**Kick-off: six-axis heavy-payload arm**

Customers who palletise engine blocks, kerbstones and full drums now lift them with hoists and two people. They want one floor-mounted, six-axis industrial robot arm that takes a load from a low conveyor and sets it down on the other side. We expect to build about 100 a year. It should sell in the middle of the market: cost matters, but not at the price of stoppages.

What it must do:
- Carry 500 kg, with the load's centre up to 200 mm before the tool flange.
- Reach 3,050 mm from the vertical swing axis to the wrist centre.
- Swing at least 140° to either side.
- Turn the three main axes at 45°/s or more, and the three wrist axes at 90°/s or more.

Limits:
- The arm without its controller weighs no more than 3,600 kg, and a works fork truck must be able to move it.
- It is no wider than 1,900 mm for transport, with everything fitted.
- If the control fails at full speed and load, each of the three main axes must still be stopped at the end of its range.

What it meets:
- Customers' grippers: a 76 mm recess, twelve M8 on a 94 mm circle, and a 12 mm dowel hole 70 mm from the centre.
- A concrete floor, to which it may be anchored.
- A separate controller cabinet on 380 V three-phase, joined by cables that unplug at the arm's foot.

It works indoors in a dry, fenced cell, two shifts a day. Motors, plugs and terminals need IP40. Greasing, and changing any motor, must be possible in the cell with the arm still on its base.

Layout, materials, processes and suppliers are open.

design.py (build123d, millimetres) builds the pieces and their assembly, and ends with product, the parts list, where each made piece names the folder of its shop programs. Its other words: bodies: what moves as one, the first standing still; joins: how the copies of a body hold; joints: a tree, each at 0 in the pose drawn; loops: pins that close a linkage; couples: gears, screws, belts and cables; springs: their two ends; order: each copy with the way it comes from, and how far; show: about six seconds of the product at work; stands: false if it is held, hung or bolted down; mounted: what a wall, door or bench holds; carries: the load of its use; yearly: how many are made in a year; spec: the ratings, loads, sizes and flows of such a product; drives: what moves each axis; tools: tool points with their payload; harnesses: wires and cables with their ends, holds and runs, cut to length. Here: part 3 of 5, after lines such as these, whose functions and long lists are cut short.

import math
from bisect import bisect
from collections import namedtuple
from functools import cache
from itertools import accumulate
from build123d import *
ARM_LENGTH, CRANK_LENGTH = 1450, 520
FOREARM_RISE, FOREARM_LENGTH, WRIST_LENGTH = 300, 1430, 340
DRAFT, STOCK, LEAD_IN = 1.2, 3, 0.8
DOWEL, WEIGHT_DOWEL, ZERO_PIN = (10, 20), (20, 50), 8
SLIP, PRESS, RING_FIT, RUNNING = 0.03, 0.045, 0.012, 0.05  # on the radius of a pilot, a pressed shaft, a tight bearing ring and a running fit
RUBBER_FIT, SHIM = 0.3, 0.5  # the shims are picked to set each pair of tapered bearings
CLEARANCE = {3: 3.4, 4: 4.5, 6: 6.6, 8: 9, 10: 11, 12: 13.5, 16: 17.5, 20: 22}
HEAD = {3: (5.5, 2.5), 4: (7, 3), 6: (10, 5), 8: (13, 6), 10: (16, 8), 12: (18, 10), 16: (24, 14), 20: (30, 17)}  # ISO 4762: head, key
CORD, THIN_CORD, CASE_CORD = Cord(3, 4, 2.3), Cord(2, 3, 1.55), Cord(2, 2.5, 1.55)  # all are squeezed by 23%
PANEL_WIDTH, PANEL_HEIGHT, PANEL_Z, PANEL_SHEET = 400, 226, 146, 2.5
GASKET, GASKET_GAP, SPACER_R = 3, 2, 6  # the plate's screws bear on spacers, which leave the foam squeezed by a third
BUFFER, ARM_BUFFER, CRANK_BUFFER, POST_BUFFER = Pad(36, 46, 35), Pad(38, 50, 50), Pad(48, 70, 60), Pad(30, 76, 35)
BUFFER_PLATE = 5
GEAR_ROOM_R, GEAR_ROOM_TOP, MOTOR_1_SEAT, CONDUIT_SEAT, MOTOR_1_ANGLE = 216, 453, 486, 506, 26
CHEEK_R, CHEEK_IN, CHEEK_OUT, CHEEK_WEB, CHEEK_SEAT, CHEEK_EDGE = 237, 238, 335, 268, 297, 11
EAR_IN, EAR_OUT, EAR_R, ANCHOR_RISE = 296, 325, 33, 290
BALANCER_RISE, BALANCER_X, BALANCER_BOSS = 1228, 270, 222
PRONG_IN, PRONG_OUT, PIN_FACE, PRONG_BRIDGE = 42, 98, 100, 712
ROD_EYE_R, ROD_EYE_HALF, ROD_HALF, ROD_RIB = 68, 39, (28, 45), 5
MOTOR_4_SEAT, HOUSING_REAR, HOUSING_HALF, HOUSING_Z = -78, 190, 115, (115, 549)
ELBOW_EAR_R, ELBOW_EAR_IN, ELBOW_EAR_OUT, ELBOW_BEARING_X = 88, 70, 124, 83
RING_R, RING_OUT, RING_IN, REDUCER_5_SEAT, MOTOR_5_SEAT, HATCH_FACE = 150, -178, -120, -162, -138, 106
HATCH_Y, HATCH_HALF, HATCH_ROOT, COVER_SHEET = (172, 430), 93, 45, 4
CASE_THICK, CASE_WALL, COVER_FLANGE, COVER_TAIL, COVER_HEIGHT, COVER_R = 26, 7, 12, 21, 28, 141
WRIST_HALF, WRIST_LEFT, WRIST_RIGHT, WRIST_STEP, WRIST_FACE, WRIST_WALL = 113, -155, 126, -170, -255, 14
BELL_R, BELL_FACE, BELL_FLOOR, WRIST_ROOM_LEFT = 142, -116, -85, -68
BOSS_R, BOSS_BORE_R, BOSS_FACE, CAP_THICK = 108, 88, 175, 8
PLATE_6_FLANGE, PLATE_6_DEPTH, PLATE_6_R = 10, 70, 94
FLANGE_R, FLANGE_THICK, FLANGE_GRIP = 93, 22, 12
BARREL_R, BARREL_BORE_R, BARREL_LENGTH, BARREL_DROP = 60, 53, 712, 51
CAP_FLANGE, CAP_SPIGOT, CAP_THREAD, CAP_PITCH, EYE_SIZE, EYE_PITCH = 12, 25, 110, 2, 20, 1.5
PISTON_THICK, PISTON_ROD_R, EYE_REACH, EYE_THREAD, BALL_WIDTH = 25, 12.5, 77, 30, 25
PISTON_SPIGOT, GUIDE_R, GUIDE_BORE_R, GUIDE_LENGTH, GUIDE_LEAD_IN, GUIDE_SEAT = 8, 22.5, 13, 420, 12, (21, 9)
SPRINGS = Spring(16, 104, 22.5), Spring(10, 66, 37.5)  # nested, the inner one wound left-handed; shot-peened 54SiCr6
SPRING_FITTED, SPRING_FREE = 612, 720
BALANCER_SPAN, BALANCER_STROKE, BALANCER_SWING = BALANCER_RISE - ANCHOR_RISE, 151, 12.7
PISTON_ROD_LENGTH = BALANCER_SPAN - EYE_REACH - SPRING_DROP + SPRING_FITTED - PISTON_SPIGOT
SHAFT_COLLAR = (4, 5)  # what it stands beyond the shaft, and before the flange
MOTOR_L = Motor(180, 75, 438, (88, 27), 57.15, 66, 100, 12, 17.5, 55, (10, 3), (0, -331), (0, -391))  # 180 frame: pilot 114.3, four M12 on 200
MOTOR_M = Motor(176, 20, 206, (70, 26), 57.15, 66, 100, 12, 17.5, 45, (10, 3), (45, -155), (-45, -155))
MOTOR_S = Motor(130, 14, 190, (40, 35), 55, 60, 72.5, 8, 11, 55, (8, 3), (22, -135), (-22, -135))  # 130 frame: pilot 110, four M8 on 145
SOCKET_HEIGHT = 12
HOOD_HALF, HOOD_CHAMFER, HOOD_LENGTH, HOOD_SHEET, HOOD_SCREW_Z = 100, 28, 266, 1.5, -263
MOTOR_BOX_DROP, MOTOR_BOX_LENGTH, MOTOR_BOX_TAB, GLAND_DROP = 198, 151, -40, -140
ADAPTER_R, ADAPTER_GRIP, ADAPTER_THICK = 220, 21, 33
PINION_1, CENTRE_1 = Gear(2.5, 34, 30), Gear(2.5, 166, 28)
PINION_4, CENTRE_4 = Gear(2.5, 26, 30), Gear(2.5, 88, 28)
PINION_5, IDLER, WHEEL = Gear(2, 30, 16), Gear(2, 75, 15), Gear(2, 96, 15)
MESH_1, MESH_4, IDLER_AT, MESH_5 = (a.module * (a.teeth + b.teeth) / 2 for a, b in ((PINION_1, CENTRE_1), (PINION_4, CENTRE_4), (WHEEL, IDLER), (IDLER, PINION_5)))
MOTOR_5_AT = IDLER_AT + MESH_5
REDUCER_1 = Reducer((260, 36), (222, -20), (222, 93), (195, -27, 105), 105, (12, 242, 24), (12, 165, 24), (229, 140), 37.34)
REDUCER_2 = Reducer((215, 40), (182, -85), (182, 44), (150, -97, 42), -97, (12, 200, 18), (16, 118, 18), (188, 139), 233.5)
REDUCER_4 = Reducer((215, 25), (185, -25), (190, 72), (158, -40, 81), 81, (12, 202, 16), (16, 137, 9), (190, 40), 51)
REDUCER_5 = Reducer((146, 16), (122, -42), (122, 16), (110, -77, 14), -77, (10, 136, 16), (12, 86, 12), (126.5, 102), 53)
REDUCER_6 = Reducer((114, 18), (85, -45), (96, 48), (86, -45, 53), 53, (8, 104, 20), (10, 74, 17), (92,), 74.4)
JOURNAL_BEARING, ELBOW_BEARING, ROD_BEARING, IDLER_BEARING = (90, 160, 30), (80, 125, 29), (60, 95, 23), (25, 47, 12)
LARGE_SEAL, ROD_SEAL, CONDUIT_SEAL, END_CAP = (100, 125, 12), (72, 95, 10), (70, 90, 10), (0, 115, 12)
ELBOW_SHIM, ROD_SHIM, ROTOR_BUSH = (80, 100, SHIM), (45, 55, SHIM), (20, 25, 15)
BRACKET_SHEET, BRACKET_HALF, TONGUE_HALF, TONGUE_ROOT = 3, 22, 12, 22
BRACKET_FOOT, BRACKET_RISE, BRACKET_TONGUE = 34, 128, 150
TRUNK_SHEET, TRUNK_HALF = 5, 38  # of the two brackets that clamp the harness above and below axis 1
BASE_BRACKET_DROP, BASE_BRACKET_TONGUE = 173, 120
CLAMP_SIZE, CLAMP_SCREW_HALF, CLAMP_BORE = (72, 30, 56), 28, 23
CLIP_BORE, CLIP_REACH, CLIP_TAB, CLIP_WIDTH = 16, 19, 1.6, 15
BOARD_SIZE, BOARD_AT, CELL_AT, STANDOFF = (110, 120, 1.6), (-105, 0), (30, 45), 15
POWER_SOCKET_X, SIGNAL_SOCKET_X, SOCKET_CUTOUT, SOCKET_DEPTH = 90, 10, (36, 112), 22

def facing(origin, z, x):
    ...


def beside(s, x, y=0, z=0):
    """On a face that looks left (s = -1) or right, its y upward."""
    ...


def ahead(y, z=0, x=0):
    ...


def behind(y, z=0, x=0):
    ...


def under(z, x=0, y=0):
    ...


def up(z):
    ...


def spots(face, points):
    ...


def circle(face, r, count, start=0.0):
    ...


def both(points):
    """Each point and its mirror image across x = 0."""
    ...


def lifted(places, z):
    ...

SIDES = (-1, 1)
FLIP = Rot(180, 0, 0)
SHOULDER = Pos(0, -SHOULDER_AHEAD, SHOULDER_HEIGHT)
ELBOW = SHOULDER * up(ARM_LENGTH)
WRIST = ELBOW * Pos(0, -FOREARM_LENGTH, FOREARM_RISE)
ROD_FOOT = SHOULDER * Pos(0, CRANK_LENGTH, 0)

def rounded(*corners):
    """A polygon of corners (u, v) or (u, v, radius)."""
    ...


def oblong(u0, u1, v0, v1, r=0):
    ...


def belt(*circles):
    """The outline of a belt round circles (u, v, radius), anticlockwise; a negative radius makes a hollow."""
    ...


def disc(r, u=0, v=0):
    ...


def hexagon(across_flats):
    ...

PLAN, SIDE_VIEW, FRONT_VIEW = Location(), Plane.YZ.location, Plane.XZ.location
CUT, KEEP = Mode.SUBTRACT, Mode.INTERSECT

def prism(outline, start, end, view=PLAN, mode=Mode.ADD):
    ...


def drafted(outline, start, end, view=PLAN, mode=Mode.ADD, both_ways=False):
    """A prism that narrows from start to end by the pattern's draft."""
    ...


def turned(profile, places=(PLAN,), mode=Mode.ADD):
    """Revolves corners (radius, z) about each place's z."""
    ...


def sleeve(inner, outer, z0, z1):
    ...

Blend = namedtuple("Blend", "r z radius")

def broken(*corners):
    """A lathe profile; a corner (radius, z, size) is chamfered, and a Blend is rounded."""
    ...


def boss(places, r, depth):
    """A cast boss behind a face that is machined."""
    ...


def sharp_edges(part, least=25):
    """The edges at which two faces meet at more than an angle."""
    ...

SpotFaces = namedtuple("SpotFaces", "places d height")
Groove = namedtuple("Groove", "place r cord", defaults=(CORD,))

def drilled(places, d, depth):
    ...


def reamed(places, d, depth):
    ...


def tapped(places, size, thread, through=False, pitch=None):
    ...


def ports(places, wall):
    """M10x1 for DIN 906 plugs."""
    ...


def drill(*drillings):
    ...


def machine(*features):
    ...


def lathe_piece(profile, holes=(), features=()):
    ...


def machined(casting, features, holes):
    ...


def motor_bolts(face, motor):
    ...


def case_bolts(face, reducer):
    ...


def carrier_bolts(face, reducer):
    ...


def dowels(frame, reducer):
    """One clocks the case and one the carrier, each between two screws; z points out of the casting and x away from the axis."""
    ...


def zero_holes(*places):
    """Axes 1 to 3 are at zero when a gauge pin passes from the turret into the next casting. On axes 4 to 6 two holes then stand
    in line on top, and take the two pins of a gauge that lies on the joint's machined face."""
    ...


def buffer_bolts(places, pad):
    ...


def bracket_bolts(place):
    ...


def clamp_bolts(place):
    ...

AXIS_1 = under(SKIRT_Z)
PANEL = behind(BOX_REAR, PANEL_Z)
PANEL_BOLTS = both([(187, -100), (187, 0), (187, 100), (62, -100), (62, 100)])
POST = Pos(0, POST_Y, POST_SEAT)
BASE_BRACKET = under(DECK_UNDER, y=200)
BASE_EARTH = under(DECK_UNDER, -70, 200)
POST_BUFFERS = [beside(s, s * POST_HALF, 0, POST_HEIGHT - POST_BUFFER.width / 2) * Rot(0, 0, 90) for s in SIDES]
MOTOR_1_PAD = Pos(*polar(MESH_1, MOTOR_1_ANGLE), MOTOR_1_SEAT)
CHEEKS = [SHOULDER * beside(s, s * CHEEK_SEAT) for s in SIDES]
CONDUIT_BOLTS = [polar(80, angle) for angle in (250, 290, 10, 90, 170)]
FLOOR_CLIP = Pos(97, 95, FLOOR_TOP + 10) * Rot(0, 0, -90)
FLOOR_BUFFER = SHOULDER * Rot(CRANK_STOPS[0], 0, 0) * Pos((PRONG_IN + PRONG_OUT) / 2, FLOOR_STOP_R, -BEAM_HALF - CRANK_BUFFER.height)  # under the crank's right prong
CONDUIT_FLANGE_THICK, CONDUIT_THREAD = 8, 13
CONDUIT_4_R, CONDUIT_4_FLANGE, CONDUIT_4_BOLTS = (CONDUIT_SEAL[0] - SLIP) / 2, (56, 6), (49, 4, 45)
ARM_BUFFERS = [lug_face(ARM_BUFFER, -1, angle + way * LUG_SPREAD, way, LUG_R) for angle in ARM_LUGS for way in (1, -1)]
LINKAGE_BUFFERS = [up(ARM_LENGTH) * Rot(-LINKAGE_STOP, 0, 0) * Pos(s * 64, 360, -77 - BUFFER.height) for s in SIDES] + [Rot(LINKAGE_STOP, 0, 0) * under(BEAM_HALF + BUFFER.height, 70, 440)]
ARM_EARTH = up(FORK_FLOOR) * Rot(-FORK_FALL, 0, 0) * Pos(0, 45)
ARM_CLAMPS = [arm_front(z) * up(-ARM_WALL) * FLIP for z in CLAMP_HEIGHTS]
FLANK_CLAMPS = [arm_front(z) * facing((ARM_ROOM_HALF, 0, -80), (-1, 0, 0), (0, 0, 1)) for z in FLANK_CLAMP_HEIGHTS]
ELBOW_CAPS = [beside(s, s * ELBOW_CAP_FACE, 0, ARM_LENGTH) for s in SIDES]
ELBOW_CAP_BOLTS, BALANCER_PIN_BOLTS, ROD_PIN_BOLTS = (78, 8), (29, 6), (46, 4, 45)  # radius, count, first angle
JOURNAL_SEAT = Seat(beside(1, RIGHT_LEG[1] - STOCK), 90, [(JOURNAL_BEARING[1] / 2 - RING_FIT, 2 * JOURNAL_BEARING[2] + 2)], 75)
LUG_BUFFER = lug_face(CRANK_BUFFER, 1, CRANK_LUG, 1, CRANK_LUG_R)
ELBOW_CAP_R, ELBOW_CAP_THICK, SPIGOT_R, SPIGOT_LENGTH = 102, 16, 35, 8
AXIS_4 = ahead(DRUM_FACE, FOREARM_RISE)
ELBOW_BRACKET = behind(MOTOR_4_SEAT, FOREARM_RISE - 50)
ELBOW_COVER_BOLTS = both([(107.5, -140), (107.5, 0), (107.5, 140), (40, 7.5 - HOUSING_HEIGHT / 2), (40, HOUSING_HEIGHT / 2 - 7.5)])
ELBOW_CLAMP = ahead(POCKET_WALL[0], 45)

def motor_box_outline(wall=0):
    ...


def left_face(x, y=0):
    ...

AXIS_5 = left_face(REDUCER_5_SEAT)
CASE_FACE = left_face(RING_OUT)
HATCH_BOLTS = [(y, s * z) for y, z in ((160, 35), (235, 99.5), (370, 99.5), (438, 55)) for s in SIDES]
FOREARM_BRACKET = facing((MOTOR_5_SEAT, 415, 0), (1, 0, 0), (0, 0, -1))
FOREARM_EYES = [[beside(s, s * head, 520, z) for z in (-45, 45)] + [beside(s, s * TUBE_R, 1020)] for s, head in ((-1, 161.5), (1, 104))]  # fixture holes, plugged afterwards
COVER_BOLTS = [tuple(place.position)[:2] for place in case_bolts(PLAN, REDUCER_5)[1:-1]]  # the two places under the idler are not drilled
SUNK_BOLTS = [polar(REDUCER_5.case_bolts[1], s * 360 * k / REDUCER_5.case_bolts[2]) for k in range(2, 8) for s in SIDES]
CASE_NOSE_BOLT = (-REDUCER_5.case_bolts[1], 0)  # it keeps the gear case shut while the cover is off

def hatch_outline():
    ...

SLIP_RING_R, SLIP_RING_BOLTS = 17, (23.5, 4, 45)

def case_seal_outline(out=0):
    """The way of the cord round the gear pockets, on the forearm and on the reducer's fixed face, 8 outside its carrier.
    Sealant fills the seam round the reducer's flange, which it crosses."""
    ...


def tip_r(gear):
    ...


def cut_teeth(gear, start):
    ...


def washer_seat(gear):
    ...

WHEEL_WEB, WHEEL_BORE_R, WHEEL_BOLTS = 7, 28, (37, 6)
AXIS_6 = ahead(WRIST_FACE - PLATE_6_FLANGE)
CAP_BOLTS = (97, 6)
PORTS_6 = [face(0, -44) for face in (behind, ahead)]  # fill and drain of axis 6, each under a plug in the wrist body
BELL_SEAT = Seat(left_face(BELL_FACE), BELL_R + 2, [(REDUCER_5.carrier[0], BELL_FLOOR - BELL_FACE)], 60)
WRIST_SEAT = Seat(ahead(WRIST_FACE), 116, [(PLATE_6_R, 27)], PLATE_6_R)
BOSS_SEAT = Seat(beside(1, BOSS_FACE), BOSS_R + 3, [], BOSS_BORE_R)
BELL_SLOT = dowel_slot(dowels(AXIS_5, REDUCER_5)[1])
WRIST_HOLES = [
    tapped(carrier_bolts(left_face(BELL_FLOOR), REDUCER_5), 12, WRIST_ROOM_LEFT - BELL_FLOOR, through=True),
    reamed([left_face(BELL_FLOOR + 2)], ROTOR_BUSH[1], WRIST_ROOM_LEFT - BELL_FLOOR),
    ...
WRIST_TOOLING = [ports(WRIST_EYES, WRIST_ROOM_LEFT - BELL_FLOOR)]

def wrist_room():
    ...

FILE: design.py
@cache
def wrist_casting():
    front = WRIST_FACE + 5
    plan = rounded((WRIST_LEFT, front, 34), (WRIST_RIGHT, front, 26), (WRIST_RIGHT, 160), (-106, 160), (-106, WRIST_STEP, 6), (WRIST_LEFT, WRIST_STEP, 26))
    with BuildPart() as wrist:
        drafted(plan, 0, WRIST_HALF + 5, both_ways=True)
        prism(belt((0, 0, WRIST_HALF), (-300, 0, WRIST_HALF)), -200, 200, SIDE_VIEW, KEEP)
        fillet(sharp_edges(wrist.part), 20)
        turned([(0, STOCK), (BELL_R, STOCK), (BELL_R, -7, 4), (WRIST_HALF - 5, -50), (0, -50)], [BELL_SEAT.place])
        boss([WRIST_SEAT.place], 111, 25)
        boss([BOSS_SEAT.place], BOSS_R - 1, 75)
        add(wrist_room(), mode=CUT)
        prism(disc(BELL_SEAT.open_r), BELL_FACE - 10, BELL_FLOOR + 2, SIDE_VIEW, CUT)
    return wrist.part


def make_wrist_body():
    return machined(wrist_casting(), [BELL_SEAT, BELL_SLOT, WRIST_SEAT, BOSS_SEAT], WRIST_HOLES + WRIST_TOOLING)


WRIST_CAP = broken((0, -3), (BOSS_BORE_R - 2, -3, 1), (BOSS_BORE_R - 2, 0), (104, 0), (104, CAP_THICK, 1.5), (0, CAP_THICK))
WRIST_CAP_HOLES = [drilled(circle(up(CAP_THICK), *CAP_BOLTS), CLEARANCE[6], CAP_THICK)]
PLATE_6_FLOOR, PLATE_6_PILOT = 20, PLATE_6_R - 0.12
PLATE_6_GROOVE = Groove(under(-PLATE_6_DEPTH), MOTOR_S.ring_r)
PLATE_6 = broken((MOTOR_S.pilot_r, -PLATE_6_DEPTH, 0.8), (PLATE_6_PILOT, -PLATE_6_DEPTH, 1), (PLATE_6_PILOT, -PLATE_6_FLANGE), (REDUCER_6.flange[0], -PLATE_6_FLANGE, 0.5), (REDUCER_6.flange[0], 0, 0.5),
                 (REDUCER_6.back[0], 0, 0.8), (REDUCER_6.back[0], PLATE_6_FLOOR - PLATE_6_DEPTH), (MOTOR_S.pilot_r, PLATE_6_FLOOR - PLATE_6_DEPTH))
PLATE_6_HOLES = [drilled(case_bolts(PLAN, REDUCER_6), CLEARANCE[8], PLATE_6_FLANGE), tapped(motor_bolts(under(-PLATE_6_DEPTH), MOTOR_S), 8, 13),
                 ports(lifted(PORTS_6, PLATE_6_R), PLATE_6_R - REDUCER_6.back[0] + 1)]
# Tool face: a recess of 76, twelve M8 on 94 and a dowel hole of 12.
TOOL_FLANGE = broken((0, 0), (REDUCER_6.carrier[0], 0), (REDUCER_6.carrier[0], -3, 0.5), (FLANGE_R, -3, 0.5), (FLANGE_R, FLANGE_THICK, 1), (38, FLANGE_THICK, 0.8), (38, FLANGE_THICK - 10), (0, FLANGE_THICK - 10))
TOOL_FLANGE_SPOTS = SpotFaces(carrier_bolts(up(FLANGE_GRIP), REDUCER_6), 16.8, FLANGE_THICK - FLANGE_GRIP)
TOOL_FLANGE_HOLES = [
    drilled(carrier_bolts(up(FLANGE_THICK), REDUCER_6), CLEARANCE[10], FLANGE_THICK),
    tapped(circle(up(FLANGE_THICK), 47, 12), 8, 14),
    reamed([Pos(-70, 0, FLANGE_THICK)], 12, FLANGE_THICK),
    reamed(spots(up(FLANGE_THICK), [(39, -63.5), (39, 63.5)]), 10, FLANGE_THICK),
    zero_holes(behind(FLANGE_R, 8)),
]


def make_wrist_cap():
    return lathe_piece(WRIST_CAP, WRIST_CAP_HOLES)


def make_axis_6_plate():
    return lathe_piece(PLATE_6, PLATE_6_HOLES, [PLATE_6_GROOVE])


def make_tool_flange():
    return lathe_piece(TOOL_FLANGE, TOOL_FLANGE_HOLES, [TOOL_FLANGE_SPOTS])


# ================================================================ balancers
TUBE_LENGTH = BARREL_LENGTH - 2 * CAP_FLANGE
TUBE_THREAD, THREAD_RELIEF = 31, 4
BARREL = broken((CAP_THREAD / 2, 0), (BARREL_R, 0, 0.5), (BARREL_R, TUBE_LENGTH, 0.5), (CAP_THREAD / 2, TUBE_LENGTH), (CAP_THREAD / 2, TUBE_LENGTH - TUBE_THREAD), (BARREL_BORE_R, TUBE_LENGTH - TUBE_THREAD),
                (BARREL_BORE_R, TUBE_THREAD), (CAP_THREAD / 2, TUBE_THREAD))
BARREL_PORT = behind(BARREL_R, TUBE_LENGTH / 2)  # for grease
BARREL_HOLES = [drilled([ahead(-BARREL_R, 55)], 5, 8), ports([BARREL_PORT], 8)]  # the first is the vent
BUSH = (25, 32, 25)  # ISO 2795: sold G7 / r6, its bore closes to H7 in the cap; the rod is ground 0.06 under and plated to f7
CAP_KEY_HOLES = drilled(circle(up(CAP_FLANGE), 42, 2, 90), 8, 8)


def relieved(r, depth, shoulder, way):
    """The corners of a thread's relief groove at a shoulder."""
    return [(r, shoulder + way * THREAD_RELIEF), (r - depth, shoulder + way * THREAD_RELIEF), (r - depth, shoulder)]


def cap_profile(*bore):
    """bore: its corners, from the outer face inward."""
    return broken((CAP_THREAD / 2, -CAP_SPIGOT, 1.5), *relieved(CAP_THREAD / 2, 1.5, 0, -1), (BARREL_R, 0, 0.5), (BARREL_R, CAP_FLANGE, 2), *bore)


# The bush is pressed in from inside against a lip, and the spring guide behind it.
BUSH_START = GUIDE_SEAT[1] - CAP_SPIGOT
TOP_CAP = cap_profile((0, CAP_FLANGE), (0, -CAP_SPIGOT))
BOTTOM_CAP = cap_profile((13.5, CAP_FLANGE), (13.5, BUSH_START + BUSH[2]), (BUSH[1] / 2, BUSH_START + BUSH[2]), (BUSH[1] / 2, BUSH_START, LEAD_IN), (GUIDE_SEAT[0], BUSH_START), (GUIDE_SEAT[0], -CAP_SPIGOT, LEAD_IN))
SPRING_GUIDE = broken((GUIDE_BORE_R, -GUIDE_SEAT[1]), (GUIDE_SEAT[0] + PRESS, -GUIDE_SEAT[1], 1), (GUIDE_SEAT[0] + PRESS, 0), (GUIDE_R, 0), (GUIDE_R, GUIDE_LENGTH - GUIDE_LEAD_IN),
                      (GUIDE_R - 4, GUIDE_LENGTH), (GUIDE_BORE_R, GUIDE_LENGTH))
TOP_CAP_HOLES = [CAP_KEY_HOLES, tapped([up(CAP_FLANGE)], EYE_SIZE, CAP_FLANGE + CAP_SPIGOT, through=True, pitch=EYE_PITCH)]
PISTON = broken((0, -PISTON_SPIGOT), (GUIDE_R, -PISTON_SPIGOT, 2), (GUIDE_R, 0), (BARREL_BORE_R - 0.25, 0, 1), (BARREL_BORE_R - 0.25, PISTON_THICK, 1), (0, PISTON_THICK))
PISTON_HOLES = [tapped([up(PISTON_THICK)], EYE_SIZE, PISTON_THICK + PISTON_SPIGOT, through=True, pitch=EYE_PITCH), drilled(circle(up(PISTON_THICK), 35, 2), 8, 8)]
PISTON_ROD = broken((0, -EYE_THREAD), (10, -EYE_THREAD, 1.2), *relieved(10, 1.15, 0, -1), (PISTON_ROD_R - SLIP, 0, 0.5), (PISTON_ROD_R - SLIP, PISTON_ROD_LENGTH, 0.5), *relieved(10, 1.15, PISTON_ROD_LENGTH, 1)[::-1],
                    (10, PISTON_ROD_LENGTH + PISTON_THICK, 1.2), (0, PISTON_ROD_LENGTH + PISTON_THICK))
# Under 6.4 to 15.2 kN the Goodman sums (290 and 900 MPa) are 0.3 at the upper pin's neck, 0.7 at its stud and 0.65 at the anchor pin's blend.
PIN_THREAD, PIN_FLANGE, PIN_NECK_R, BALL_CHAMFER = 13, 8, 19, 0.8
UPPER_PIN_SHOULDER = BALANCER_X - BALL_WIDTH / 2 - BALANCER_BOSS
UPPER_PIN_END = UPPER_PIN_SHOULDER + BALL_WIDTH + PIN_THREAD
UPPER_PIN = broken((0, -15), (15 - SLIP / 2, -15, 1), (15 - SLIP / 2, 0), (39, 0, 0.5), (39, PIN_FLANGE, 1), Blend(PIN_NECK_R, PIN_FLANGE, 3), (PIN_NECK_R, UPPER_PIN_SHOULDER - 10),
                   (14, UPPER_PIN_SHOULDER), Blend(10, UPPER_PIN_SHOULDER, BALL_CHAMFER), (10, UPPER_PIN_END, 1.2), (0, UPPER_PIN_END))
UPPER_PIN_HOLES = [drilled(circle(up(PIN_FLANGE), *BALANCER_PIN_BOLTS), CLEARANCE[8], PIN_FLANGE)]
# The anchor pin slides through the ear; its nut clamps ball, spacer and ear against its head.
ANCHOR_BALL_FACE, SPACER_FLOOR = EAR_OUT - BALANCER_X - BALL_WIDTH / 2, 3
ANCHOR_PIN_SHOULDER = ANCHOR_BALL_FACE - SPACER_FLOOR
ANCHOR_PIN_END = ANCHOR_BALL_FACE + BALL_WIDTH + PIN_THREAD
ANCHOR_PIN = broken((0, -14), (29, -14, 2), (29, 0, 0.5), (15 - SLIP / 2, 0), (15 - SLIP / 2, ANCHOR_PIN_SHOULDER - 5), Blend(10, ANCHOR_PIN_SHOULDER, 6), (10, ANCHOR_PIN_END, 1.2), (0, ANCHOR_PIN_END))
ANCHOR_SPACER = broken((15.1, EAR_OUT - EAR_IN), (20, EAR_OUT - EAR_IN, 0.5), (20, ANCHOR_BALL_FACE, 5), (10.8, ANCHOR_BALL_FACE), (10.8, ANCHOR_PIN_SHOULDER), (15.1, ANCHOR_PIN_SHOULDER - 4))


def make_barrel():
    return lathe_piece(BARREL, BARREL_HOLES)


def make_top_cap():
    return lathe_piece(TOP_CAP, TOP_CAP_HOLES)


def make_bottom_cap():
    return lathe_piece(BOTTOM_CAP, [CAP_KEY_HOLES])


def make_spring_guide():
    return lathe_piece(SPRING_GUIDE)


def make_piston():
    return lathe_piece(PISTON, PISTON_HOLES)


def make_piston_rod():
    return lathe_piece(PISTON_ROD)


def coil_spring(spring):
    return lathe_piece(sleeve(spring.outer / 2 - spring.wire, spring.outer / 2, 0, SPRING_FITTED))  # the room that its coils take


def make_balancer_spring():
    return coil_spring(SPRINGS[0])


def make_inner_spring():
    return coil_spring(SPRINGS[1])


def make_balancer_pin():
    return lathe_piece(UPPER_PIN, UPPER_PIN_HOLES)


def make_anchor_pin():
    return lathe_piece(ANCHOR_PIN)


def make_anchor_spacer():
    return lathe_piece(ANCHOR_SPACER)


# ================================================================ sheet metal
def pierced(outline, holes):
    return Face(outline.outer_wire(), [hole.outer_wire() for hole in holes])


def screw_holes(points, size=6):
    return [disc(CLEARANCE[size] / 2, *point) for point in points]


def bent(path, sheet):
    """The section of a strip that lies on the right of a path; every bend has an inner radius of one thickness."""
    points, near, far = [Vector(*point) for point in path], [], []
    ways = [(b - a).normalized() for a, b in zip(points, points[1:])]
    for point, before, after in zip(points, ways[:1] + ways, ways + ways[-1:]):
        turn = before.cross(after).Z
        offset = point + (before + after).cross(Vector(0, 0, 1)) * (sheet / (1 + before.dot(after)))
        radii = (0, 0) if abs(turn) < 1e-9 else (sheet, 2 * sheet) if turn > 0 else (2 * sheet, sheet)
        near.append((point.X, point.Y, radii[0]))
        far.append((offset.X, offset.Y, radii[1]))
    return rounded(*near, *far[::-1])


def plate(outline, sheet):
    with BuildPart() as piece:
        with BuildSketch():
            add(outline)
        extrude(amount=sheet)
    return piece.part


def elbow_cover_blank():
    return pierced(motor_box_outline(1), screw_holes(ELBOW_COVER_BOLTS))


def forearm_cover_blank():
    return pierced(hatch_outline(), screw_holes(HATCH_BOLTS))


SOCKET_BOLTS = both([(16, -65), (16, 65)])  # size 24 B bulkhead housing: 32 x 130
BOARD_BOLTS = both([(BOARD_SIZE[0] / 2 - 5, s * (BOARD_SIZE[1] / 2 - 5)) for s in SIDES])
EARTH_AT, EARTH_WASHER, EARTH_NUT = (148, -55), 0.7, 5.2


def panel_outline():
    return oblong(-PANEL_WIDTH / 2, PANEL_WIDTH / 2, -PANEL_HEIGHT / 2, PANEL_HEIGHT / 2, 8)


def connector_plate_blank():
    wide, high = (size / 2 for size in SOCKET_CUTOUT)
    holes = screw_holes(PANEL_BOLTS + [EARTH_AT]) + screw_holes([(BOARD_AT[0] + x, BOARD_AT[1] + y) for x, y in BOARD_BOLTS], 3)
    for at in (POWER_SOCKET_X, SIGNAL_SOCKET_X):
        holes += [oblong(at - wide, at + wide, -high, high, 3), *screw_holes([(at + x, y) for x, y in SOCKET_BOLTS], 4)]
    return pierced(panel_outline(), holes)


def gasket_blank():
    return pierced(panel_outline(), [oblong(-174, 174, -86, 86, 15), *[disc(SPACER_R, *bolt) for bolt in PANEL_BOLTS]])


def make_elbow_cover():
    return plate(elbow_cover_blank(), COVER_SHEET)


def make_forearm_cover():
    return plate(forearm_cover_blank(), COVER_SHEET)


def make_connector_plate():
    return plate(connector_plate_blank(), PANEL_SHEET)


def make_plate_gasket():
    return plate(gasket_blank(), GASKET)


# The hood and its box stand in the motor's own frame.
HOOD_FLAT = HOOD_HALF - HOOD_CHAMFER
HOOD_PATH = [(-HOOD_FLAT, -HOOD_HALF), (-HOOD_HALF, -HOOD_FLAT), (-HOOD_HALF, HOOD_FLAT), (-HOOD_FLAT, HOOD_HALF), (HOOD_FLAT, HOOD_HALF), (HOOD_HALF, HOOD_FLAT), (HOOD_HALF, -HOOD_FLAT), (HOOD_FLAT, -HOOD_HALF)]
HOOD_SCREW_HALF = 38
HOOD_BOLTS = [facing((s * HOOD_HALF, y * HOOD_SCREW_HALF, HOOD_SCREW_Z), (s, 0, 0), (0, 0, 1)) for s in SIDES for y in SIDES]
HOOD_BOLTS += [behind(HOOD_HALF, HOOD_SCREW_Z, s * HOOD_SCREW_HALF) for s in SIDES]
HOOD_END = -MOTOR_L.length - HOOD_SHEET
BOX_BOLTS = both([(35, -58)])
BOX_START, BOX_SLOT, GLAND_HOLE = HOOD_END - HOOD_SHEET, (13, -172), 25.4
BOX_SIDES = [(HOOD_FLAT, -HOOD_HALF), (HOOD_FLAT, -MOTOR_BOX_DROP), (-HOOD_FLAT, -MOTOR_BOX_DROP), (-HOOD_FLAT, -HOOD_HALF)]
BOX_ENDS = [(MOTOR_BOX_TAB, BOX_START), (-MOTOR_BOX_DROP, BOX_START), (-MOTOR_BOX_DROP, BOX_START + MOTOR_BOX_LENGTH), (-HOOD_HALF, BOX_START + MOTOR_BOX_LENGTH)]


def make_motor_hood():
    with BuildPart() as hood:
        prism(bent(HOOD_PATH, HOOD_SHEET), -MOTOR_L.length, HOOD_LENGTH - MOTOR_L.length)
        drill(drilled(HOOD_BOLTS, CLEARANCE[6], HOOD_SHEET))
    return hood.part


def hood_end_blank():
    return pierced(rounded(*[(*corner, 3) for corner in HOOD_PATH]), screw_holes(BOX_BOLTS))


def make_hood_end():
    return plate(hood_end_blank(), HOOD_SHEET)

def motor_box(rear):
    """A tray over the motor's plugs; the cables leave by two slots in the wall that faces the rear."""
    edge = 2 * HOOD_SHEET
    with BuildPart() as box:
        prism(bent(BOX_SIDES, HOOD_SHEET), BOX_START + edge, BOX_START + MOTOR_BOX_LENGTH - edge)
        prism(bent(BOX_ENDS, HOOD_SHEET), edge - HOOD_FLAT, HOOD_FLAT - edge, SIDE_VIEW)
        for _, z in (MOTOR_L.power, MOTOR_L.encoder):
            prism(oblong(BOX_SLOT[1], 0, z - BOX_SLOT[0], z + BOX_SLOT[0], 12), rear * (HOOD_FLAT - edge), rear * (HOOD_FLAT + 1), SIDE_VIEW, CUT)
        drill(drilled(spots(up(HOOD_END), BOX_BOLTS), CLEARANCE[6], HOOD_SHEET), drilled([Pos(0, GLAND_DROP, HOOD_END)], GLAND_HOLE, HOOD_SHEET))
    return box.part


def make_left_motor_box():
    return motor_box(1)


def make_right_motor_box():
    return motor_box(-1)


# Tie brackets: the foot lies on z = 0 and runs from the upright towards -y.
BRACKET_BOLTS = [tuple(place.position)[:2] for place in bracket_bolts(PLAN)]
BRACKET_PATH = [(BRACKET_TONGUE, BRACKET_RISE - BRACKET_SHEET), (0, BRACKET_RISE - BRACKET_SHEET), (0, 0), (-BRACKET_FOOT, 0)]
ELBOW_BRACKET_PATH = [(44, 70), (44, 0), (-BRACKET_FOOT, 0)]
# The harness twists over 450 of axis 1 between two lined clamps, 355 degrees a metre. Above them it parts, and each conduit starts
# in a clamp or clip of its own, so the loop of axis 2 moves nothing behind its clamp.
BASE_BRACKET_PATH = [(BASE_BRACKET_TONGUE, BASE_BRACKET_DROP - TRUNK_SHEET), (0, BASE_BRACKET_DROP - TRUNK_SHEET), (0, 0), (-BRACKET_FOOT, 0)]
BASE_CLAMPS = [ahead(-TRUNK_SHEET, 125), Pos(0, BASE_BRACKET_TONGUE - 18, BASE_BRACKET_DROP)]  # the first keeps the slack off the floor
SHELF_HEIGHT, SHELF_HALF, SHELF_Y, UPRIGHT_Y = 90, 62, (-135, -46), -CLAMP_SIZE[2] / 2
TURRET_BRACKET_PATH = [(SHELF_Y[0], SHELF_HEIGHT), (UPRIGHT_Y, SHELF_HEIGHT), (UPRIGHT_Y, 0), (-90, 0)]
TRUNK_CLAMP, SHELF_CLAMP = behind(UPRIGHT_Y, 58), Pos(0, -118, SHELF_HEIGHT)
SHELF_CLIPS = [Pos(s * 50, -102, SHELF_HEIGHT) * Rot(0, 0, -s * 25) for s in SIDES]
KEY_HOLE = 16  # in the shelf, over each screw of the foot
SHELF_THREADS = tapped(SHELF_CLIPS, 6, TRUNK_SHEET, through=True)
BASE_BRACKET_HOLES = drilled(bracket_bolts(up(TRUNK_SHEET)), CLEARANCE[6], TRUNK_SHEET)


def clamp_holes(*clamps):
    return drilled([bolt for clamp in clamps for bolt in clamp_bolts(clamp)], CLEARANCE[6], TRUNK_SHEET)


def make_base_bracket():
    with BuildPart() as bracket:
        prism(bent(BASE_BRACKET_PATH, TRUNK_SHEET), -TRUNK_HALF, TRUNK_HALF, SIDE_VIEW)
        drill(BASE_BRACKET_HOLES, clamp_holes(*BASE_CLAMPS))
    return bracket.part


def make_cable_bracket():
    with BuildPart() as bracket:
        prism(bent(BRACKET_PATH, BRACKET_SHEET), -BRACKET_HALF, BRACKET_HALF, SIDE_VIEW)
        for s in SIDES:
            prism(oblong(s * TONGUE_HALF, s * 40, TONGUE_ROOT, 200, 4), 100, 140, mode=CUT)
        drill(drilled(bracket_bolts(up(BRACKET_SHEET)), CLEARANCE[6], BRACKET_SHEET))
    return bracket.part


def make_elbow_bracket():
    with BuildPart() as bracket:
        prism(bent(ELBOW_BRACKET_PATH, BRACKET_SHEET), -BRACKET_HALF, BRACKET_HALF, SIDE_VIEW)
        for s in SIDES:
            prism(oblong(s * TONGUE_HALF, s * 40, TONGUE_ROOT, 200, 4), -60, 0, FRONT_VIEW, CUT)
        drill(drilled(bracket_bolts(up(BRACKET_SHEET)), CLEARANCE[6], BRACKET_SHEET))
    return bracket.part


def make_turret_bracket():
    with BuildPart() as bracket:
        prism(bent(TURRET_BRACKET_PATH, TRUNK_SHEET), -TRUNK_HALF, TRUNK_HALF, SIDE_VIEW)
        prism(oblong(-SHELF_HALF, SHELF_HALF, *SHELF_Y, 8), SHELF_HEIGHT - TRUNK_SHEET, SHELF_HEIGHT)
        drill(drilled(spots(up(TRUNK_SHEET), CONDUIT_BOLTS[:2]), CLEARANCE[8], TRUNK_SHEET), drilled(spots(up(SHELF_HEIGHT), CONDUIT_BOLTS[:2]), KEY_HOLE, TRUNK_SHEET),
              clamp_holes(TRUNK_CLAMP, SHELF_CLAMP), SHELF_THREADS)
    return bracket.part


def make_battery_board():
    width, height, thick = BOARD_SIZE
    pegs = [disc(1.3, CELL_AT[0] - x, CELL_AT[1] + y) for x, y in ((2.75, -6), (49.25, 6))]  # of the AA holder
    return plate(pierced(oblong(-width / 2, width / 2, -height / 2, height / 2), [disc(1.6, *point) for point in BOARD_BOLTS] + pegs), thick)


# ================================================================ bought parts
@cache
def cap_screw(size, length):
    head, key = HEAD[size]
    with BuildPart() as screw:
        turned(broken((0, -length), (size / 2, -length, min(0.6, 0.12 * size)), (size / 2, 0), (head / 2, 0), (head / 2, size, size / 10), (0, size)))
        prism(hexagon(key), 0.45 * size, size, mode=CUT)
    return screw.part


@cache
def button_screw(length):
    with BuildPart() as screw:
        turned([(0, -length), (2.4, -length), (3, 0.6 - length), (3, 0), (5.25, 0), (5.25, 0.5), (4, 2.6, 4), (2.1, 3.3), (0, 3.3)])
        prism(hexagon(4), 1, 4, mode=CUT)
    return screw.part


@cache
def sunk_screw(size, length, key):
    """ISO 10642; z = 0 is the top of its head."""
    with BuildPart() as screw:
        turned(broken((0, -length), (size / 2, -length, 0.6), (size / 2, -0.62 * size), (1.12 * size, 0), (0, 0)))
        prism(hexagon(key), -0.36 * size, 0, mode=CUT)
    return screw.part


def dowel(d, length):
    """ISO 2338, m6."""
    return lathe_piece(broken((0, 0), (d / 2 + 0.006, 0, d / 10), (d / 2 + 0.006, length, d / 10), (0, length)))


def grease_nipple():
    """DIN 71412 A, M10x1 taper."""
    with BuildPart() as nipple:
        turned([(0, -5.5), (5, -5.5), (5, 1), (3.2, 4), (2.4, 8), (3.25, 9.5), (2.3, 12.5), (0, 12.5)])
        prism(hexagon(11), 0.5, 4)
    return nipple.part


FITTING_LENGTH = 20


def hose_fitting():
    with BuildPart() as fitting:
        turned([(0, -7), (5, -7), (5, 2), (8, 2), (8, FITTING_LENGTH), (0, FITTING_LENGTH)])
        prism(hexagon(17), 1, 9)
        prism(disc(3.5), -7, FITTING_LENGTH, mode=CUT)
    return fitting.part


@cache
def socket_plug(size, length, key):
    with BuildPart() as plug:
        turned(broken((0, -length), (size / 2, -length, 0.6), (size / 2, 0), (0, 0)))
        prism(hexagon(key), -length / 2, 0, mode=CUT)
    return plug.part


def nut(size, across_flats, thick):
    with BuildPart() as piece:
        prism(hexagon(across_flats), 0, thick)
        corner = across_flats / math.sqrt(3) + 0.1
        turned(broken((size / 2, 0), (corner, 0, corner / 9), (corner, thick, corner / 9), (size / 2, thick)), mode=KEEP)
    return piece.part


def sockets(motor):
    return [ahead(-motor.frame / 2 - SOCKET_HEIGHT, z, x) for x, z in (motor.power, motor.encoder)]


MOTOR_L_THREADS = [tapped(lifted(HOOD_BOLTS, -HOOD_SHEET), 6, 14), tapped([place * FLIP for place in spots(up(-MOTOR_L.length), BOX_BOLTS)], 6, 14)]


def motor_case(motor):
    """Stator, brake and encoder; z = 0 is the flange's face and the shaft points to +z."""
    half, (cap_r, cap) = motor.frame / 2, motor.cap
    clip, groove = half - (half * math.sqrt(2) - motor.bolt_r - motor.bolt) * math.sqrt(2), motor.bolt_r / math.sqrt(2) - motor.bolt

    def fourfold(*corner):
        return rounded(*[(*tuple(Vector(x, y).rotate(Axis.Z, 90 * k))[:2], *r) for k in range(4) for x, y, *r in corner])

    with BuildPart() as case:
        prism(fourfold((half, clip, 3), (clip, half, 3)), -motor.flange, 0)
        prism(fourfold((half - 1, groove, 2), (groove, groove, 9), (groove, half - 1, 2)), cap - motor.length, -motor.flange)
        turned([(0, -motor.length), (cap_r - 1, -motor.length, 5), (cap_r - 1, cap - motor.length), (0, cap - motor.length)])
        turned(broken((0, 0), (motor.pilot_r - SLIP, 0), (motor.pilot_r - SLIP, 4, 0.5), (0, 4)))
        for socket, r in zip(sockets(motor), (13, 8)):
            turned(sleeve(0, r, -SOCKET_HEIGHT - 2, 0), [socket])
        if motor is MOTOR_L:
            turned(sleeve(0, 9, half - HOOD_HALF - 2, -HOOD_SHEET), HOOD_BOLTS)
            prism(oblong(-100, 100, -100, 100) - fourfold((half - 1, clip - 1, 3), (clip - 1, half - 1, 3)), -49, -48, mode=CUT)  # seam of the front shield
            for k in range(4):  # sunk panels on the stator
                prism(oblong(-45, 45, -40, 40, 4), -1.5, 1, Rot(0, 0, 90 * k) * behind(half - 1, -128), CUT)
            drill(*MOTOR_L_THREADS)
        turned(rotor_profile(motor, RUNNING), mode=CUT)
        drill(drilled(motor_bolts(PLAN, motor), CLEARANCE[motor.bolt], motor.flange))
    return case.part


def rotor_profile(motor, gap=0):
    shaft, core, end = motor.shaft_r + gap, motor.frame / 5 + gap, motor.cap[1] + 10 - motor.length - gap
    collar = shaft + SHAFT_COLLAR[0]
    return broken((0, end), (core, end), (core, gap - 25), (collar, gap - 25), (collar, SHAFT_COLLAR[1]), (shaft, SHAFT_COLLAR[1]), (shaft, motor.shaft, 1), (0, motor.shaft))


def shaft_thread(motor):
    return [tapped([up(motor.shaft)], 10 if motor.shaft_r > 15 else 6, 26)]


def motor_rotor(motor):
    with BuildPart() as rotor:
        turned(rotor_profile(motor))
        width, proud = motor.key
        prism(belt((0, 10 + width / 2, width / 2), (0, motor.shaft - 3 - width / 2, width / 2)), 0, motor.shaft_r + proud, SIDE_VIEW)
        drill(*shaft_thread(motor))
    return rotor.part


def grooves(reducer):
    """For the O-rings on the case's flange and on the output face."""
    faces = up(reducer.flange[1]) if reducer is REDUCER_2 else under(0), (up if reducer.output > 0 else under)(reducer.output)
    return [Groove(face, r) for face, r in zip(faces, reducer.rings)]


def bedded(groove):
    """The middle of an O-ring that lies on the floor of its groove."""
    return groove.place * up(groove.cord.d / 2 - groove.cord.depth)


@cache
def o_ring(r, d=CORD.d):
    with BuildPart() as ring:
        Torus(r, d / 2)
    return ring.part


def case_seal():
    """The ring is made 2% short, so it hugs the inner wall of its groove, and is laid in with grease."""
    path = case_seal_outline().outer_wire()
    with BuildPart() as cord:
        sweep(Plane(path @ 0, z_dir=path % 0) * disc(CASE_CORD.d / 2), path)
    return cord.part


def seam_sealant():
    """It fills the chamfers between the axis 5 reducer's flange and the forearm."""
    r = REDUCER_5.flange[0]
    return lathe_piece([(r - 0.5, 0), (r, -0.5), (r, -LEAD_IN), (r + 0.1, -LEAD_IN), (r + 0.1 + LEAD_IN, 0)])


FLANGE_5_THREADS = [tapped(spots(up(REDUCER_5.flange[1]), bolts), size, REDUCER_5.flange[1], through=True) for size, bolts in ((8, COVER_BOLTS), (6, [CASE_NOSE_BOLT]))]


def reducer_case(reducer):
    (flange, thick), (back, z0), (front, z1) = reducer.flange, reducer.back, reducer.front
    ahead_of_flange = [(front - SLIP, thick), (front - SLIP, z1, 1)] if z1 > thick else []
    with BuildPart() as case:
        turned(broken((0, z0), (back - SLIP, z0, 1), (back - SLIP, 0), (flange, 0, 0.5), (flange, thick, 0.5), *ahead_of_flange, (0, z1)))
        turned(carrier_profile(reducer, RUNNING), mode=CUT)
        machine(grooves(reducer)[0])
        drill(drilled(spots(up(thick), SUNK_BOLTS) if reducer is REDUCER_5 else case_bolts(up(thick), reducer), CLEARANCE[reducer.case_bolts[0]], thick))
        if reducer is REDUCER_5:
            drill(*FLANGE_5_THREADS)
        if reducer is REDUCER_6:
            drill(drilled(circle(up(thick), reducer.case_bolts[1], 4), 9, 12))  # jacking holes
        else:
            drill(reamed([dowels(PLAN, reducer)[0] * FLIP], DOWEL[0], DOWEL[1] / 2))
    return case.part


def carrier_profile(reducer, gap=0):
    r, z0, z1 = reducer.carrier
    r, z0, z1 = (r + gap - SLIP, z0 - 10, z1 + 10) if gap else (r - SLIP, z0, z1)
    tail = min(r, reducer.back[0] - 12 + gap)
    return [(0, z0), (tail, z0), (tail, 4 - gap), (r + 3, 4 - gap), (r + 3, 12 + gap), (r, 12 + gap), (r, z1), (0, z1)]


CARRIER_BORES = {
    REDUCER_1: [(66, -27), (66, 50), (70, 50), (70, 60), (55, 60), (55, 105)],
    REDUCER_2: [(30, REDUCER_2.output), (30, 42)],
    REDUCER_4: [(46, -40), (46, 35), (50, 35), (50, 45), (35, 45), (35, 80), (36, 81)],
    REDUCER_5: [(19, REDUCER_5.output), (19, -60), (34, -60), (34, -50), (30, -50), (30, 2), (46, 2), (46, 14)],
    REDUCER_6: [(20, -45), (20, 25)],
}
CARRIER_HEADS = {REDUCER_2: SpotFaces(carrier_bolts(up(25), REDUCER_2), 26, 20), REDUCER_5: SpotFaces(carrier_bolts(up(1), REDUCER_5), 20, 15)}


def carrier_threads(reducer):
    face = up(reducer.output)
    for_conduit = [tapped(circle(face, *CONDUIT_4_BOLTS), 6, 13)] if reducer is REDUCER_4 else []
    return [] if reducer in CARRIER_HEADS else [tapped(carrier_bolts(face, reducer), reducer.carrier_bolts[0], 27), *for_conduit]


def reducer_carrier(reducer):
    bore = CARRIER_BORES[reducer]
    with BuildPart() as carrier:
        turned(carrier_profile(reducer))
        turned([(0, bore[0][1]), *bore, (0, bore[-1][1])], mode=CUT)
        machine(*grooves(reducer)[1:])
        if reducer in CARRIER_HEADS:
            machine(CARRIER_HEADS[reducer])
            drill(drilled(CARRIER_HEADS[reducer].places, CLEARANCE[reducer.carrier_bolts[0]], 130))
        else:
            drill(*carrier_threads(reducer))
        if reducer is REDUCER_2:  # the grease's ways between the three spur gears
            turned(sleeve(0, 10, *reducer.carrier[1:]), circle(PLAN, 36, 3), CUT)
        if reducer is not REDUCER_6:
            drill(reamed([dowels(PLAN, reducer)[1] * FLIP], DOWEL[0], DOWEL[1] / 2))
    return carrier.part


def centre_gear(reducer, gear, bore, start):
    (hub, neck), _, (collar, end) = [(r - RUNNING, z) for r, z in CARRIER_BORES[reducer][1:4]]
    with BuildPart() as part:
        turned([(bore, start), (tip_r(gear) + 1, start), (tip_r(gear) + 1, start + gear.width), (hub, start + gear.width),
                (hub, neck + RUNNING), (collar, neck + RUNNING), (collar, end - RUNNING), (bore, end - RUNNING)])
        cut_teeth(gear, start)
    return part.part


INPUT_GEAR_END = {MOTOR_L: 105, MOTOR_S: 80}


def input_gear(motor, reducer, screw):
    """It sits on the motor's shaft, in the motor's frame."""
    outer, end = CARRIER_BORES[reducer][0][0] - 0.5, INPUT_GEAR_END[motor]
    with BuildPart() as part:
        turned(broken((motor.shaft_r, 12, 0.5), (outer, 12, 1), (outer, end, 1), (CLEARANCE[screw] / 2, end), (CLEARANCE[screw] / 2, motor.shaft), (motor.shaft_r, motor.shaft)))
        prism(oblong(0, motor.shaft_r + motor.key[1] + 0.3, -motor.key[0] / 2, motor.key[0] / 2), 0, motor.shaft, mode=CUT)
    return part.part


WHEEL_SEAT = 18
INPUT_5_THREADS = [tapped(circle(up(WHEEL_SEAT), *WHEEL_BOLTS), 6, 11)]


def axis_5_input():
    collar = [(34 - RUNNING, RUNNING - 60), (34 - RUNNING, -50 - RUNNING), (30 - RUNNING, -50 - RUNNING)]
    return lathe_piece([(19, RUNNING - 60), *collar, (30 - RUNNING, 2 + RUNNING), (45, 2 + RUNNING), (45, WHEEL_SEAT), (WHEEL_BORE_R - SLIP, WHEEL_SEAT), (WHEEL_BORE_R - SLIP, 24), (19, 24)], INPUT_5_THREADS)


@cache
def bearing_rings(size):
    """Inner and outer ring; the balls or rollers are drawn as part of the outer ring"""
    bore, outside, width = size[0] / 2, size[1] / 2, size[2]
    split = bore + (outside - bore) * (0.32 if size is IDLER_BEARING else 0.48)
    low = split - width / 5 if size in (ELBOW_BEARING, ROD_BEARING) else split
    race = [(split - depth, width / 2 + z) for depth, z in ((0, -8), (4, -3), (4, 3), (0, 8))] if size is JOURNAL_BEARING else []
    return (lathe_piece([(bore, 0), (low, 0), *race, (split, width), (bore, width)]),
            lathe_piece(broken((low + RUNNING, 0), (outside, 0, 0.3), (outside, width, 0.3), (split + RUNNING, width), *[(r + RUNNING, z) for r, z in race[::-1]])))


@cache
def lip_seal(size):
    """Its open side, to which the lip points, is at z = 0."""
    bore, outside, width = size[0] / 2, size[1] / 2, size[2]
    return lathe_piece([(bore + 1, 0), (bore + 3, 0), (bore + 3, width - 3), (outside - 2.5, width - 3), (outside - 2.5, 0), (outside, 0), (outside, width), (bore + 1, width), (bore, 5), (bore, 2)])


def end_cap():
    outside, width = END_CAP[1] / 2, END_CAP[2]
    return lathe_piece(broken((0, 0), (outside, 0, 1), (outside, width), (outside - 2.5, width), (outside - 2.5, 2.5), (0, 2.5)))


def washer(bore, outside, thick):
    return lathe_piece(sleeve(bore / 2, outside / 2, 0, thick))


BALL_R = 17
EYE_THREADS = [tapped([up(EYE_REACH)], EYE_SIZE, EYE_THREAD + 4, pitch=EYE_PITCH)]


def ball_profile(gap=0):
    return [(BALL_R - 3 + gap, -BALL_WIDTH / 2), (BALL_R + gap, -5), (BALL_R + gap, 5), (BALL_R - 3 + gap, BALL_WIDTH / 2)]


def rod_end(female):
    """ISO 12240-4 series K, 20 mm; the eye lies along x and the shank points to +z."""
    with BuildPart() as end:
        turned([(0, -9), (25, -9, 4), (25, 9, 4), (0, 9)], [SIDE_VIEW])
        turned([(0, 18), (8.5, 18), (13.5, 34), (13.5, 64), (16, 66), (16, EYE_REACH), (0, EYE_REACH)] if female else [(0, 18), (8.5, 18), (10, 30), (10, EYE_REACH), (0, EYE_REACH)])
        turned([(0, -BALL_WIDTH / 2), *ball_profile(RUNNING), (0, BALL_WIDTH / 2)], [SIDE_VIEW], CUT)
        if female:
            drill(*EYE_THREADS)
    return end.part


def rod_end_ball():
    return lathe_piece(broken((10, -BALL_WIDTH / 2, BALL_CHAMFER), *ball_profile(), (10, BALL_WIDTH / 2, BALL_CHAMFER)))


def rod_bush():
    bore, outside = BUSH[0] / 2 + 0.01, BUSH[1] / 2 + 0.02
    return lathe_piece(broken((bore, 0), (outside, 0, 0.6), (outside, BUSH[2], 0.6), (bore, BUSH[2])))


def buffer(size):
    """The pad is bonded to its steel plate, on which the two screws bear."""
    with BuildPart() as pad:
        prism(oblong(-size.width / 2, size.width / 2, -size.length / 2, size.length / 2, 3), 0, size.height)
        machine(SpotFaces(buffer_bolts([up(BUFFER_PLATE)], size), 11, size.height))
        drill(drilled(buffer_bolts([up(BUFFER_PLATE)], size), CLEARANCE[6], BUFFER_PLATE))
    return pad.part


def edge_guard():
    """It lines a slot of the motor box; z = 0 is the middle of the sheet."""
    half, root = BOX_SLOT

    def slot(out):
        return oblong(-half - out, half + out, root - out, 0, 12 + out)

    with BuildPart() as guard:
        prism(slot(5), -2.5, 2.5)
        prism(slot(6) - slot(0), 0.1 - HOOD_SHEET / 2, HOOD_SHEET / 2 - 0.1, mode=CUT)
        prism(slot(-2), -3, 3, mode=CUT)
        prism(oblong(-30, 30, -HOOD_HALF - 3, 10), -3, 3, mode=CUT)
    return guard.part


def gland():
    """M25x1.5, closed by its blanking cap."""
    with BuildPart() as piece:
        turned([(0, -10), (12.5, -10), (12.5, 0), (16, 0), (16, 12), (18, 12), (18, 24), (14, 33, 3), (0, 33)])
        prism(hexagon(36), 0, 8)
    return piece.part


CLAMP_THREADS = [tapped(clamp_bolts(FLIP), 6, 16)]


def cable_clamp():
    width, length, height = CLAMP_SIZE
    with BuildPart() as clamp:
        prism(rounded((-width / 2, 0), (width / 2, 0), (width / 2, height, 14), (-width / 2, height, 14)), -length / 2, length / 2, FRONT_VIEW)
        turned([(0, -length / 2), (CLAMP_BORE / 2 + 3, -length / 2), (CLAMP_BORE / 2, 4 - length / 2), (CLAMP_BORE / 2, length / 2 - 4), (CLAMP_BORE / 2 + 3, length / 2), (0, length / 2)], [ahead(0, height / 2)], CUT)
        drill(*CLAMP_THREADS)
    return clamp.part


CLIP_R = CLIP_BORE / 2 + 2


def cable_clip():
    with BuildPart() as clip:
        prism(belt((0, 0, CLIP_WIDTH / 2), (0, CLIP_REACH - CLIP_R, CLIP_WIDTH / 2)), 0, CLIP_TAB)
        turned(sleeve(CLIP_BORE / 2, CLIP_R, -CLIP_WIDTH / 2, CLIP_WIDTH / 2), [beside(1, 0, CLIP_REACH, CLIP_R + 0.2)])
        drill(drilled([up(CLIP_TAB)], CLEARANCE[6], CLIP_TAB))
    return clip.part


def grommet():
    wall = CHEEK_WEB - CHEEK_IN
    return lathe_piece([(CLIP_BORE / 2, -wall - 4), (17, -wall - 4), (20, -wall), (18 + RUBBER_FIT, -wall), (18 + RUBBER_FIT, 0), (23, 0), (23, 5, 2), (CLIP_BORE / 2, 5)])


SOCKET_THREADS = [tapped(spots(FLIP, SOCKET_BOLTS), 4, 8, through=True)]


def heavy_duty_socket():
    with BuildPart() as socket:
        prism(oblong(-22, 22, -71, 71, 4), 0, 8)
        prism(oblong(-21, 21, -59, 59, 5), 8, 29)
        prism(oblong(-17, 17, -55, 55, 3), -SOCKET_DEPTH, 0)
        prism(oblong(-17, 17, -55, 55, 3), 20, 29, mode=CUT)
        for s in SIDES:  # locking levers
            prism(oblong(-27, 27, s * 30, s * 50, 3) - oblong(-21, 21, -60, 60), 12, 34)
        drill(*SOCKET_THREADS)
    return socket.part


def standoff():
    with BuildPart() as piece:
        prism(hexagon(5.5), 0, STANDOFF)
        prism(disc(1.5), 0, STANDOFF, mode=CUT)
    return piece.part


SLIP_RING_FLANGE, SLIP_RING_BODY = 4, 110
SLIP_RING_LENGTH = WRIST_ROOM_LEFT - RING_OUT + CASE_THICK


def slip_ring():
    shaft = ROTOR_BUSH[0] / 2
    bore = shaft + RUNNING
    stator = [(bore, -SLIP_RING_BODY), (SLIP_RING_R, -SLIP_RING_BODY), (SLIP_RING_R, 0), (29, 0), (29, SLIP_RING_FLANGE), (SLIP_RING_R, SLIP_RING_FLANGE), (SLIP_RING_R, 15), (0, 15), (0, -10), (bore, -10)]
    return lathe_piece(stator, [drilled(circle(up(SLIP_RING_FLANGE), *SLIP_RING_BOLTS), CLEARANCE[4], SLIP_RING_FLANGE)]), lathe_piece(sleeve(0, shaft, -SLIP_RING_LENGTH, -10 - RUNNING))


# ================================================================ where things stand in the robot
MOTOR_1 = MOTOR_1_PAD * FLIP
ROTOR_1 = MOTOR_1 * Rot(0, 0, 180 - MOTOR_1_ANGLE)
ADAPTERS = lifted(CHEEKS, REDUCER_2.flange[1])
SHOULDER_MOTORS = [SHOULDER * beside(-s, s * (CHEEK_SEAT + REDUCER_2.flange[1] + ADAPTER_THICK)) for s in SIDES]
MOTOR_4 = ELBOW * ahead(MOTOR_4_SEAT, FOREARM_RISE + MESH_4)
ROTOR_4 = MOTOR_4 * Rot(0, 0, -90)
MOTOR_5 = WRIST * facing((MOTOR_5_SEAT, MOTOR_5_AT, 0), (-1, 0, 0), (0, 0, -1))
ROTOR_5 = WRIST * left_face(MOTOR_5_SEAT, MOTOR_5_AT) * Rot(0, 0, 180 / PINION_5.teeth)
MOTOR_6 = WRIST * AXIS_6 * up(-PLATE_6_DEPTH) * Rot(0, 0, 90)
GEAR_CASE = WRIST * CASE_FACE
WRIST_COVER = GEAR_CASE * up(CASE_THICK)
FLANGE = WRIST * AXIS_6 * up(REDUCER_6.output)
PLATE = PANEL * up(GASKET_GAP)
PLATE_FACE = PLATE * up(PANEL_SHEET)
SOCKETS = spots(PLATE_FACE, [(POWER_SOCKET_X, 0), (SIGNAL_SOCKET_X, 0)])
EARTH = PLATE * Pos(*EARTH_AT) * FLIP
EARTH_RING = EARTH * up(EARTH_WASHER + EARTH_NUT)
BOARD = PLATE * Pos(*BOARD_AT, -STANDOFF) * Rot(0, 180, 0)
HANGERS = [SHOULDER * Pos(s * BALANCER_X, 0, BALANCER_RISE) for s in SIDES]
ANCHOR_EYES = lifted(HANGERS, -BALANCER_SPAN)
ROD_ENDS = [ROD_FOOT, ROD_FOOT * up(ARM_LENGTH)]
PIN_FACES = {s: [end * beside(s, s * PIN_FACE) for end in ROD_ENDS] for s in SIDES}
CONDUIT_TOP = up(CONDUIT_SEAT + CONDUIT_FLANGE_THICK)
BRACKET_CLAMPS = [BASE_BRACKET * place for place in BASE_CLAMPS] + [CONDUIT_TOP * TRUNK_CLAMP, CONDUIT_TOP * SHELF_CLAMP]
CLAMPS = [SHOULDER * place for place in ARM_CLAMPS] + [ELBOW * ELBOW_CLAMP] + [SHOULDER * place for place in FLANK_CLAMPS] + BRACKET_CLAMPS
HOOD_SCREWS = [motor * bolt * up(CLIP_TAB) for motor in SHOULDER_MOTORS for bolt in HOOD_BOLTS]
HOOD_WASHERS = [motor * bolt for motor, clipped in zip(SHOULDER_MOTORS, (2, 0)) for k, bolt in enumerate(HOOD_BOLTS) if k != clipped]
CLIPS = [SHOULDER_MOTORS[0] * HOOD_BOLTS[2], SHOULDER_MOTORS[1] * HOOD_BOLTS[0] * Rot(0, 0, 180), MOTOR_1 * HOOD_BOLTS[2] * up(-HOOD_SHEET), FLOOR_CLIP, *[CONDUIT_TOP * place for place in SHELF_CLIPS]]
BRACKETS = [WRIST * FOREARM_BRACKET, ELBOW * ELBOW_BRACKET]
BUFFERS = {"Post buffer": (POST_BUFFER, [POST * place for place in POST_BUFFERS]), "Buffer": (BUFFER, [SHOULDER * place for place in LINKAGE_BUFFERS]),
           "Arm buffer": (ARM_BUFFER, [SHOULDER * place for place in ARM_BUFFERS]), "Crank buffer": (CRANK_BUFFER, [SHOULDER * LUG_BUFFER, FLOOR_BUFFER])}
CASTING_EARTHS = [BASE_EARTH, SHOULDER * ARM_EARTH]
END_WASHERS = [rotor * up(washer_seat(gear)) for rotor, gear in ((ROTOR_1, PINION_1), (ROTOR_4, PINION_4), (ROTOR_5, PINION_5))]
DOWELS = [place for frame, reducer in zip((AXIS_1, *CHEEKS, ELBOW * AXIS_4, WRIST * AXIS_5), (REDUCER_1, REDUCER_2, REDUCER_2, REDUCER_4, REDUCER_5)) for place in dowels(frame, reducer)]
EDGE_GUARDS = [motor * facing((rear * (HOOD_FLAT - HOOD_SHEET / 2), 0, z), (1, 0, 0), (0, 0, -1)) for motor, rear in zip(SHOULDER_MOTORS, (1, -1)) for _, z in (MOTOR_L.power, MOTOR_L.encoder)]


def on(body, places):
    return [body * place for place in places]


def at(places, piece):
    return [place * piece for place in places]


if __name__ == "__main__":
    large_motor, large_rotor, middle_motor, middle_rotor = motor_case(MOTOR_L), motor_rotor(MOTOR_L), motor_case(MOTOR_M), motor_rotor(MOTOR_M)
    journal_bearings = [SHOULDER * JOURNAL_SEAT.place * up(-2 - k * JOURNAL_BEARING[2]) for k in (2, 1)]
    elbow_bearings = [ELBOW * beside(s, s * ELBOW_BEARING_X) for s in SIDES]
    rod_bearings = [end * beside(s, s * ROD_RIB) for end in ROD_ENDS for s in SIDES]
    sunk_plugs = lifted(FOREARM_EYES[0] + FOREARM_EYES[1], -3)
    bottom_caps = [hanger * under(CAP_FLANGE - BARREL_DROP - BARREL_LENGTH) for hanger in HANGERS]
    buffers = dict(BUFFERS.values())
    barrels = lifted(HANGERS, CAP_FLANGE - BARREL_DROP - BARREL_LENGTH)
    grease_plugs = on(WRIST * AXIS_6, lifted(PORTS_6, PLATE_6_R - 1)) + on(SHOULDER, lifted(ELBOW_CAPS, ELBOW_CAP_THICK)) + at(barrels, BARREL_PORT)
